**Background**

Laboratories and equipment builders who run ultra-high-vacuum chambers need to look inside with the eye or a camera. Many chambers have CF40 (2.75 inch) ports with little room in front of them. We need a viewport for that port: a flange with a fixed window that lies within the flange's own thickness. It is a mid-priced catalogue item. Cost matters, but less than tightness. We expect to sell 3,000 a year, in batches.

**Goals**

- A clear view at least 32 mm across.
- Nothing stands beyond either flange face.
- Suitable for 1e-10 mbar. Helium leak below 1e-9 mbar l/s.
- No pockets that trap gas on the vacuum side.
- Withstands repeated bakes at 250 °C, the chamber's bake temperature, while bolted up.
- Carries 1.03 bar from the air side. Pressure from the vacuum side need not be carried.
- A gasket leak can be found with helium even when the flange faces are shut.

**Constraints**

- Outside diameter 69.85 ±0.76 mm; thickness 12.2 to 13.0 mm, to suit the usual bolts.
- Six M6 or 1/4 inch bolts with washers, equally spaced on a 58.7 mm circle.
- Copper gasket 48.15 mm outside, 37 to 39 mm bore, 2.0 mm thick, lying half in each flange. It needs 0.05 to 0.25 mm of play on diameter.
- Standard knife edge: tip on 41.9 ±0.1 mm, 0.65 ±0.05 mm under the face, with a 20° sealing flank.
- Allow for a gasket seating load of 40 kN in all.

# The design

**What the port leaves me**

The port fixes the outside, the bolts and the knife edge. I choose what lies inside the knife edge and behind it. Three loads matter: 40 kN on the gasket, air pressure on the window, and the bake. The bake is the hard one. Stainless steel expands about 17 ppm/K, and glasses that seal well to metal about 5. From 20 to 250 °C, a 44.5 mm seat in steel would outgrow such a glass by 12e-6 × 230 × 44.5 = 0.12 mm.

Fusing the glass straight to the steel therefore loses: glass held rigidly to that strain would see well over 100 MPa. A pane clamped on a rubber ring is cheap, but rubber lets gas through and does not last at 250 °C. That leaves a thin metal sleeve between glass and flange, matched to the glass at one end and flexible at the other. A long straight sleeve would flex most easily, but it would carry the window out past the air face. Mine has to work inside 12.7 mm.

**A sleeve that flares under the glass**

I make the sleeve a short neck that flares to a flat brim, with the glass fused on top of the brim. Air pressure then presses the bond shut. A disc sealed inside a straight tube would load its bond in shear.

The sleeve is Kovar and the window is 7056 sealing glass, which expands 5.15 ppm/K, close to the metal. Common borosilicate at 3.3 ppm/K would shrink much less than the sleeve on cooling and leave lasting stress in the seal.

The glass is a bought polished disc, 44.5 mm across and 3 mm thick. Treated as simply supported where the flat of the brim begins, at 21.4 mm radius, its tension is 1.2 × 0.103 × (21.4/3)² = 6.3 MPa. I want no more than 7 MPa in annealed glass under lasting load. A 2.5 mm disc would reach 9.1 MPa. A 3.5 mm disc would lie only 0.1 mm under the air face, and I estimate the summed tolerances at 0.4 mm. With 3 mm the glass lies 0.6 mm under. It settles 0.3 mm into the sleeve's mouth when hot, which gives a bond about 2 mm wide.

**Where the steel lets go**

If the neck were welded to a solid ledge, it would have to follow the steel. The bending stress at a held shell edge is about 1.82 × E × strain = 1.82 × 138,000 × 0.00276 = 690 MPa. Kovar's hot and cold yield add up to about 605 MPa, so the neck would yield at every bake.

So I give the flange a thin standing lip, 0.3 mm thick and 3 mm high, freed by a relief groove 1 mm wide. The neck passes through it and is turned to a 0.34 mm wall. Lip and neck are similar in thickness, so they share the movement and melt evenly in the weld. I estimate 400 MPa in the neck and 380 MPa in the lip. Both yield a little at the first bake and should then stay elastic. Bending in the neck fades over about √(18.3 × 0.34)/1.285 = 1.9 mm, and the glass begins 7.5 mm from the weld.

The weld goes on the vacuum side, where the two ends lie flush. On the air side it would leave the narrow gap between neck and lip open to the vacuum, as a gas trap. The ends sit 1.6 mm under the vacuum face. The gasket lies 1.0 mm deep, so the weld has 0.6 mm to clear it.

These rings set the view. From the inside out come a 36.2 mm bore, the neck at 36.88 mm, the lip to 37.5 mm, the relief groove to 39.5 mm, and then the floor behind the knife edge, which ends at 41.2 mm. A 38 mm view with the same rings would push the groove to 41.3 mm and cut into the foot of the knife edge.

**Steel behind the knife edge**

The air side has a well 46.5 mm across and 4.7 mm deep, then a cone that narrows to the lip. The cone guides the neck in and leaves about 7.2 mm of steel behind the knife tip. A straight well down to the same level as the cone would leave only 4.25 mm. The well's root has a 1.2 mm radius because it carries the gasket load. The brim clears the flange by a little over 0.6 mm and the glass by 0.8 mm, so the flange can dish under its bolts without touching the glass.

I estimate the worst stress in the ring at 245 MPa, close behind the knife edge. That is above the yield of 304L, so I take 316LN, which yields at about 300 MPa cold.

The recess is 48.3 mm across. Its knife flank runs down to a flat root 1 mm wide, which gives the turning tool room and stays clear of the gasket. Two grooves run out from the recess to the rim, midway between bolts. They are 1.4 mm deep, 0.4 mm deeper than the gasket lies, so helium can pass behind it. The rim also carries a fine line 0.2 mm deep.

**Making 3,000 a year**

The flange is turned from sawn bar, since a casting risks leaking pores. The vacuum face, recess, knife edge and lip bore are cut in one chucking, so they share one axis and one zero. The bolt holes are drilled, and the leak grooves and relief groove are milled. The flange is then cleaned for vacuum.

The sleeve is spun from 0.5 mm sheet. Turned from solid, over nine tenths of an expensive alloy would become swarf, and a press tool costs more than a spinning former. The bends keep an inner radius of at least two sheet thicknesses. The lathe trims the brim to 45 mm, sizes the neck and parts off the bottom. If spinning thins the neck by 30%, at the nominal bore it still measures 36.2 + 2 × 0.35 = 36.9 mm outside and just cleans up at 36.88 mm. At the bore's low limit of 36.05 mm it would measure only 36.75 mm and not clean up, so that limit must rise to 36.18 mm.

**Assembly**

1. Clean the pieces and oxidise the sleeve, because hot glass wets the oxide.
2. Stand the sleeve flare upward, centre the disc on it, fuse by induction and anneal.
3. Strip the bare oxide and inspect the bond.
4. Lower the glazed sleeve into the flange from the air side. The lip centres it with 0.02 to 0.07 mm of play on diameter, and a fixture holds the ends flush.
5. Laser-weld the edge all round without filler, then test with helium.

The glass is sealed first so that the flange never sees the sealing heat.

**Check against the brief**

- Clear view, 32 mm: met, 36.2 mm, and 36.05 mm at the low limit.
- Nothing beyond the faces: met. The glass is 0.6 mm under one face and the weld 1.6 mm under the other.
- Outside diameter: missed at the low limit. The nominal 69.3 mm is inside the range, but the general tolerance of ±0.3 mm allows 69.0 mm, which is 0.09 mm too small. The rim still needs its own limit of ±0.2 mm.
- Thickness: met, 12.7 ±0.2 mm, inside 12.2 to 13.0 mm.
- Bolts: met, with six 6.8 mm holes on 58.7 mm. The 8.4 mm countersinks leave a bare M6 head a seat at most 0.8 mm wide, so the washers are essential. A 12 mm washer overhangs the rim by 0.7 mm but still bears all round the countersink.
- Gasket play: met, 0.15 to 0.21 mm.
- Knife edge: met, with the tip on 41.9 mm, 0.65 mm deep, and a 20° flank. The 0.03 mm limits on its surfaces keep the tip inside ±0.1 mm on diameter and ±0.05 mm in depth.
- Gasket load, 40 kN: to be tested. By estimate the ring holds it cold, at 245 MPa. Hot steel is weaker: at 250 °C 316LN yields below that stress, so some local yielding is to be expected. How much gasket load then remains has to be worked out before release.
- Air pressure, 1.03 bar: met at the middle of the glass, 6.3 MPa against 7 MPa, but open at the bond. A sharp inner corner of the bond could reach an estimated 12 MPa very locally, and the model still draws it sharp. It needs a fillet of glass, with a radius worked out to bring the stress under 7 MPa and then tested.
- Repeated bakes at 250 °C: to be tested. The number of bakes the weld root survives is unknown. So short a sleeve works the weld hard, and this stays open: the buyer must say how many bakes are needed, and the root's fatigue life must be worked out for that number.
- 1e-10 mbar and the helium leak limit: to be tested, the leak on every unit.
- No gas traps: met. The crevice opens to the air and the relief groove is open to the vacuum.
- Leak finding with the faces shut: met, through the two grooves.
- Mid-range cost: not costed. It needs batch quotes for 3,000 a year. The narrow relief groove and the glass seal are the slow steps.

One limit remains for users: Kovar is magnetic, so this viewport does not suit experiments that need a field-free port.

design.py (build123d, millimetres) builds the pieces and their assembly, and ends with product, the parts list, where each made piece names the folder of its shop programs. Its other words: bodies: what moves as one, the first standing still; joins: how the copies of a body hold; order: each copy with the way it comes from, and how far; stands: false if it is held, hung or bolted down; mounted: what a wall, door or bench holds; part_of: the larger machine; yearly: how many are made in a year; spec: the ratings, loads, sizes and flows of such a product; tolerances: datums, sizes and fits that matter, by piece.

FILE: design.py
"""2.75 inch CF (DN40) zero-length viewport, lying on its vacuum face."""
from math import pi, radians, tan

from build123d import *


# Flange body; heights count from the vacuum face
FLANGE_D = 69.3  # within the standard's 69.85 +-0.76
FLANGE_T = 12.7
RIM_CHAMFER = 0.6
RIM_LINE_R = 0.5  # fine groove round the middle of the rim
RIM_LINE_DEPTH = 0.2
EDGE_BREAK = 0.2
CORNER_R = 0.2

# CF40 flange face (ISO 3669), for a copper gasket and six M6 or 1/4-28 bolts
BOLTS = 6
BOLT_CIRCLE = 58.7
HOLE_D = 6.8
AIR_SINK_D = 8.4
VACUUM_SINK_D = 7.3
SINK_ANGLE = 90
RECESS_D = 48.3
KNIFE_D = 41.9  # +-0.1, held by the limits on its two flanks
KNIFE_Z = 0.65
KNIFE_LAND = 0.1  # flat on the tip, where its height is gauged
KNIFE_FLANK = 20  # sealing flank, degrees from the face
KNIFE_BACK = 30  # inner flank, degrees from the axis
FLOOR_Z = 1.2
ROOT_W = 1  # flat between flank and wall, clear of the gasket: room for the turning tool
FLANK_D = KNIFE_D + KNIFE_LAND
BACK_D = KNIFE_D - KNIFE_LAND
ROOT_D = RECESS_D - 2 * ROOT_W
ROOT_Z = KNIFE_Z + (ROOT_D - FLANK_D) / 2 * tan(radians(KNIFE_FLANK))
FLOOR_D = BACK_D - 2 * (FLOOR_Z - KNIFE_Z) * tan(radians(KNIFE_BACK))

# Leak-check grooves, midway between bolts; they open behind the seated gasket, which lies 1.0 deep
LEAK_ANGLES = (150, 330)
LEAK_R = 2
LEAK_DEPTH = 1.4
LEAK_START = RECESS_D / 2 - 0.25

# Weld lip: a thin standing ring, freed by a relief groove, so that it gives with the neck in a bake
LIP_BORE = 36.9
LIP_T = 0.3
LIP_Z = 1.6  # sunk to clear the gasket
LIP_H = 3
RELIEF_W = 1
BEAD_R = 0.2
LIP_D = LIP_BORE + 2 * LIP_T
RELIEF_D = LIP_D + 2 * RELIEF_W
RELIEF_Z = LIP_Z + LIP_H

# Sleeve: neck, cone and flat brim; it flexes between the flange and the glass
VIEW_D = 36.2
WALL = 0.5
NECK_D = LIP_BORE - 0.02  # turned to slide through the lip
SEAT_H = 3.5  # the turned length
RUNOUT_R = 0.5
NECK_H = 4.2
SLEEVE_H = 7.8
FLARE = 35  # degrees from the axis
THROAT_R = 2
BRIM_R = 1.5
BRIM_D = 45
MOUTH_D = VIEW_D + 2 * (SLEEVE_H - NECK_H) * tan(radians(FLARE))

# Air-side well: it follows the sleeve with a free gap, and leaves steel behind the knife edge
WELL_D = 46.5
WELL_Z = 8
WELL_R = 1.2  # its root carries the gasket's load
CONE_ANGLE = 40  # degrees from the axis; leads the neck into the lip
CONE_Z = RELIEF_Z + 0.3
CONE_D = LIP_BORE + 2 * (WELL_Z - CONE_Z) * tan(radians(CONE_ANGLE))

# Window: a plain polished disc, drawn as it lies after sealing
GLASS_D = 44.5
GLASS_T = 3
GLASS_EDGE_R = 0.8  # the heat rounds its edge
GLASS_SINK = 0.3  # how far it settles into the sleeve's mouth
GLASS_FOOT = 0.2  # the fillet with which it wets the brim
GLASS_Z = LIP_Z + SLEEVE_H - GLASS_SINK

# Ratings
AIR_BAR = 1.03  # from the air side only
BAKE_C = 250


def corners(builder, *points):
    """The vertices of a section that lie at the given (radius, height) points."""
    return [builder.vertices().sort_by_distance(point)[0] for point in points]


def make_flange():
    with BuildPart() as flange:
        with BuildSketch():
            Circle(FLANGE_D / 2)
        extrude(amount=FLANGE_T)
        chamfer(flange.edges().filter_by(GeomType.CIRCLE), RIM_CHAMFER)
        with Locations((0, 0, FLANGE_T / 2)):
            Torus(FLANGE_D / 2 + RIM_LINE_R - RIM_LINE_DEPTH, RIM_LINE_R, mode=Mode.SUBTRACT)

        # Gasket recess, knife edge, relief groove, weld lip and well
        recess_root, lip_edge, well_root = (RECESS_D / 2, ROOT_Z), (LIP_D / 2, LIP_Z), (WELL_D / 2, WELL_Z)
        with BuildSketch(Plane.XZ) as bore:
            Polygon((0, 0), (RECESS_D / 2, 0), recess_root, (ROOT_D / 2, ROOT_Z),
                    (FLANK_D / 2, KNIFE_Z), (BACK_D / 2, KNIFE_Z), (FLOOR_D / 2, FLOOR_Z),
                    (RELIEF_D / 2, FLOOR_Z), (RELIEF_D / 2, RELIEF_Z), (LIP_D / 2, RELIEF_Z),
                    lip_edge, (LIP_BORE / 2, LIP_Z), (LIP_BORE / 2, CONE_Z), (CONE_D / 2, WELL_Z),
                    well_root, (WELL_D / 2, FLANGE_T), (0, FLANGE_T), align=None)
            fillet(corners(bore, recess_root), CORNER_R)
            fillet(corners(bore, lip_edge), BEAD_R)
            fillet(corners(bore, well_root), WELL_R)
        revolve(axis=Axis.Z, mode=Mode.SUBTRACT)
        vacuum_face, *_, air_face = flange.faces().filter_by(Plane.XY).sort_by(Axis.Z)
        chamfer([face.inner_wires()[0].edge() for face in (vacuum_face, air_face)], EDGE_BREAK)

        # Bolt holes, countersunk from both faces
        for side, sink_d in ((Plane.XY.offset(FLANGE_T), AIR_SINK_D), (-Plane.XY, VACUUM_SINK_D)):
            with Locations(side), PolarLocations(BOLT_CIRCLE / 2, BOLTS):
                CounterSinkHole(HOLE_D / 2, sink_d / 2, counter_sink_angle=SINK_ANGLE)

        # Leak-check grooves
        for angle in LEAK_ANGLES:
            with BuildSketch(Plane.YZ.rotated((0, 0, angle)).offset(LEAK_START)):
                with Locations((0, LEAK_DEPTH - LEAK_R)):
                    Circle(LEAK_R)
            extrude(amount=FLANGE_D / 2 - LEAK_START, mode=Mode.SUBTRACT)
    return flange.part


def make_sleeve():
    throat, mouth = (VIEW_D / 2, NECK_H), (MOUTH_D / 2, SLEEVE_H)
    with BuildPart() as sleeve:
        with BuildSketch(Plane.XZ) as section:
            with BuildLine() as inside:
                Polyline((VIEW_D / 2, 0), throat, mouth, (BRIM_D / 2, SLEEVE_H))
                fillet(corners(inside, throat), THROAT_R)
                fillet(corners(inside, mouth), BRIM_R)
                offset(amount=WALL, side=Side.RIGHT)
            make_face()

            # Turned seat for the lip
            with Locations((NECK_D / 2, SEAT_H + RUNOUT_R)):
                RectangleRounded(SEAT_H, 2 * SEAT_H, RUNOUT_R, align=(Align.MIN, Align.MAX), mode=Mode.SUBTRACT)
            fillet(corners(section, (VIEW_D / 2, 0)), BEAD_R)
        revolve(axis=Axis.Z)
    return sleeve.part


def make_window():
    rim = GLASS_D / 2
    with BuildPart() as window:
        with BuildSketch(Plane.XZ) as section:
            Polygon((0, 0), (rim, 0), (rim + GLASS_FOOT, GLASS_SINK), (rim, GLASS_SINK + GLASS_FOOT),
                    (rim, GLASS_T), (0, GLASS_T), align=None)
            fillet(corners(section, (rim, GLASS_SINK + GLASS_FOOT)), 2 * GLASS_FOOT)
            fillet(corners(section, (rim, GLASS_T)), GLASS_EDGE_R)
        revolve(axis=Axis.Z)

        # The hot glass takes the form of the brim
        with Locations((0, 0, GLASS_SINK - SLEEVE_H)):
            add(make_sleeve(), mode=Mode.SUBTRACT)
    return window.part


if __name__ == "__main__":
    assembly = Compound(children=[
        Location((0, 0, 0)) * make_flange(),  # Flange-1
        Location((0, 0, LIP_Z)) * make_sleeve(),  # Sleeve-1
        Location((0, 0, GLASS_Z)) * make_window(),  # Window-1
    ])

product = {
    "name": "2.75 inch CF (DN40) zero-length viewport",
    "yearly": 3000,
    "part_of": "vacuum chamber",
    "stands": False,
    "mounted": ["Flange-1"],  # bolted to the port; gasket and bolts belong to the installation
    "pieces": {
        "Flange": {"folder": "flange", "material": "stainless steel 316LN", "finish": "stainless steel"},
        "Sleeve": {"folder": "sleeve", "material": "nickel alloy Kovar", "finish": "#ab978a metal"},
        # 7056 expands 5.15 ppm/K, as Kovar does: a matched seal
        "Window": {"bought": f"polished disc {GLASS_D} x {GLASS_T}, Corning 7056 sealing glass",
                   "material": "sealing glass 7056", "finish": "clear", "grams": 10.7},
    },
    "bodies": {"viewport": ["Flange-1", "Sleeve-1", "Window-1"]},
    "joins": [
        # A glass-to-metal seal: fused by induction to the oxidised brim, annealed, and the bare metal stripped
        ["Window-1", "Sleeve-1", "weld"],
        # Edge weld by pulsed laser, no filler, all round from the vacuum side; the lip centres the neck,
        # and the fixture holds their ends flush
        ["Sleeve-1", "Flange-1", "weld"],
    ],
    "order": [
        {"group": "glazed sleeve", "steps": [
            {"put": ["Sleeve-1"]},
            {"put": ["Window-1"], "from": [0, 0, 1], "travel": 10}]},
        {"put": ["Flange-1"]},
        {"put": ["@glazed sleeve"], "from": [0, 0, 1], "travel": 20},
    ],
    "tolerances": {
        "Flange": {
            "general": "ISO 2768-mK",
            "datums": [[0, BOLT_CIRCLE / 2, 0], [RECESS_D / 2, 0, KNIFE_Z]],
            "features": [
                {"at": [RECESS_D / 2, 0, KNIFE_Z], "size": "H9"},
                # Knife edge: tip, sealing flank and inner flank
                {"at": [KNIFE_D / 2, 0, KNIFE_Z], "place": 0.03, "ra": 0.8},
                {"at": [(FLANK_D + ROOT_D) / 4, 0, (KNIFE_Z + ROOT_Z) / 2], "place": 0.03, "ra": 0.8},
                {"at": [(BACK_D + FLOOR_D) / 4, 0, (KNIFE_Z + FLOOR_Z) / 2], "place": 0.03},
                {"at": [LIP_BORE / 2, 0, LIP_Z + LIP_H / 2], "size": "H7", "position": 0.05},
                {"at": [LIP_D / 2, 0, LIP_Z + LIP_H / 2], "size": "js10", "position": 0.1},
                {"at": [BOLT_CIRCLE / 2, 0, FLANGE_T / 2], "size": "H11", "position": 0.2},
            ],
        },
        "Sleeve": {
            "general": "ISO 2768-mK",
            "datums": [[GLASS_D / 2, 0, SLEEVE_H], [NECK_D / 2, 0, SEAT_H / 2]],
            "features": [
                {"at": [NECK_D / 2, 0, SEAT_H / 2], "size": "h7", "ra": 0.8},
                {"at": [VIEW_D / 2, 0, SEAT_H / 2], "size": [-0.15, 0.15]},
                {"at": [(NECK_D - BEAD_R) / 2, 0, 0], "place": 0.05},
            ],
        },
    },
    "spec": {
        "size": [FLANGE_D, FLANGE_D, FLANGE_T],
        "grams": 224,
        "mates": [["Flange-1", "CF40 flange", [0, 0, 0], [0, 0, -1]]],
        "vacuum": ["Flange-1", "Sleeve-1", "Window-1"],
        "mbar": 1e-10,
        "bar": AIR_BAR,
        "bake_c": BAKE_C,
        "range_c": [-20, BAKE_C],
        "celsius": [-20, BAKE_C],
        "loads": [{"on": "Window-1", "newtons": round(AIR_BAR / 10 * pi * BRIM_D**2 / 4), "way": [0, 0, -1]}],
    },
}
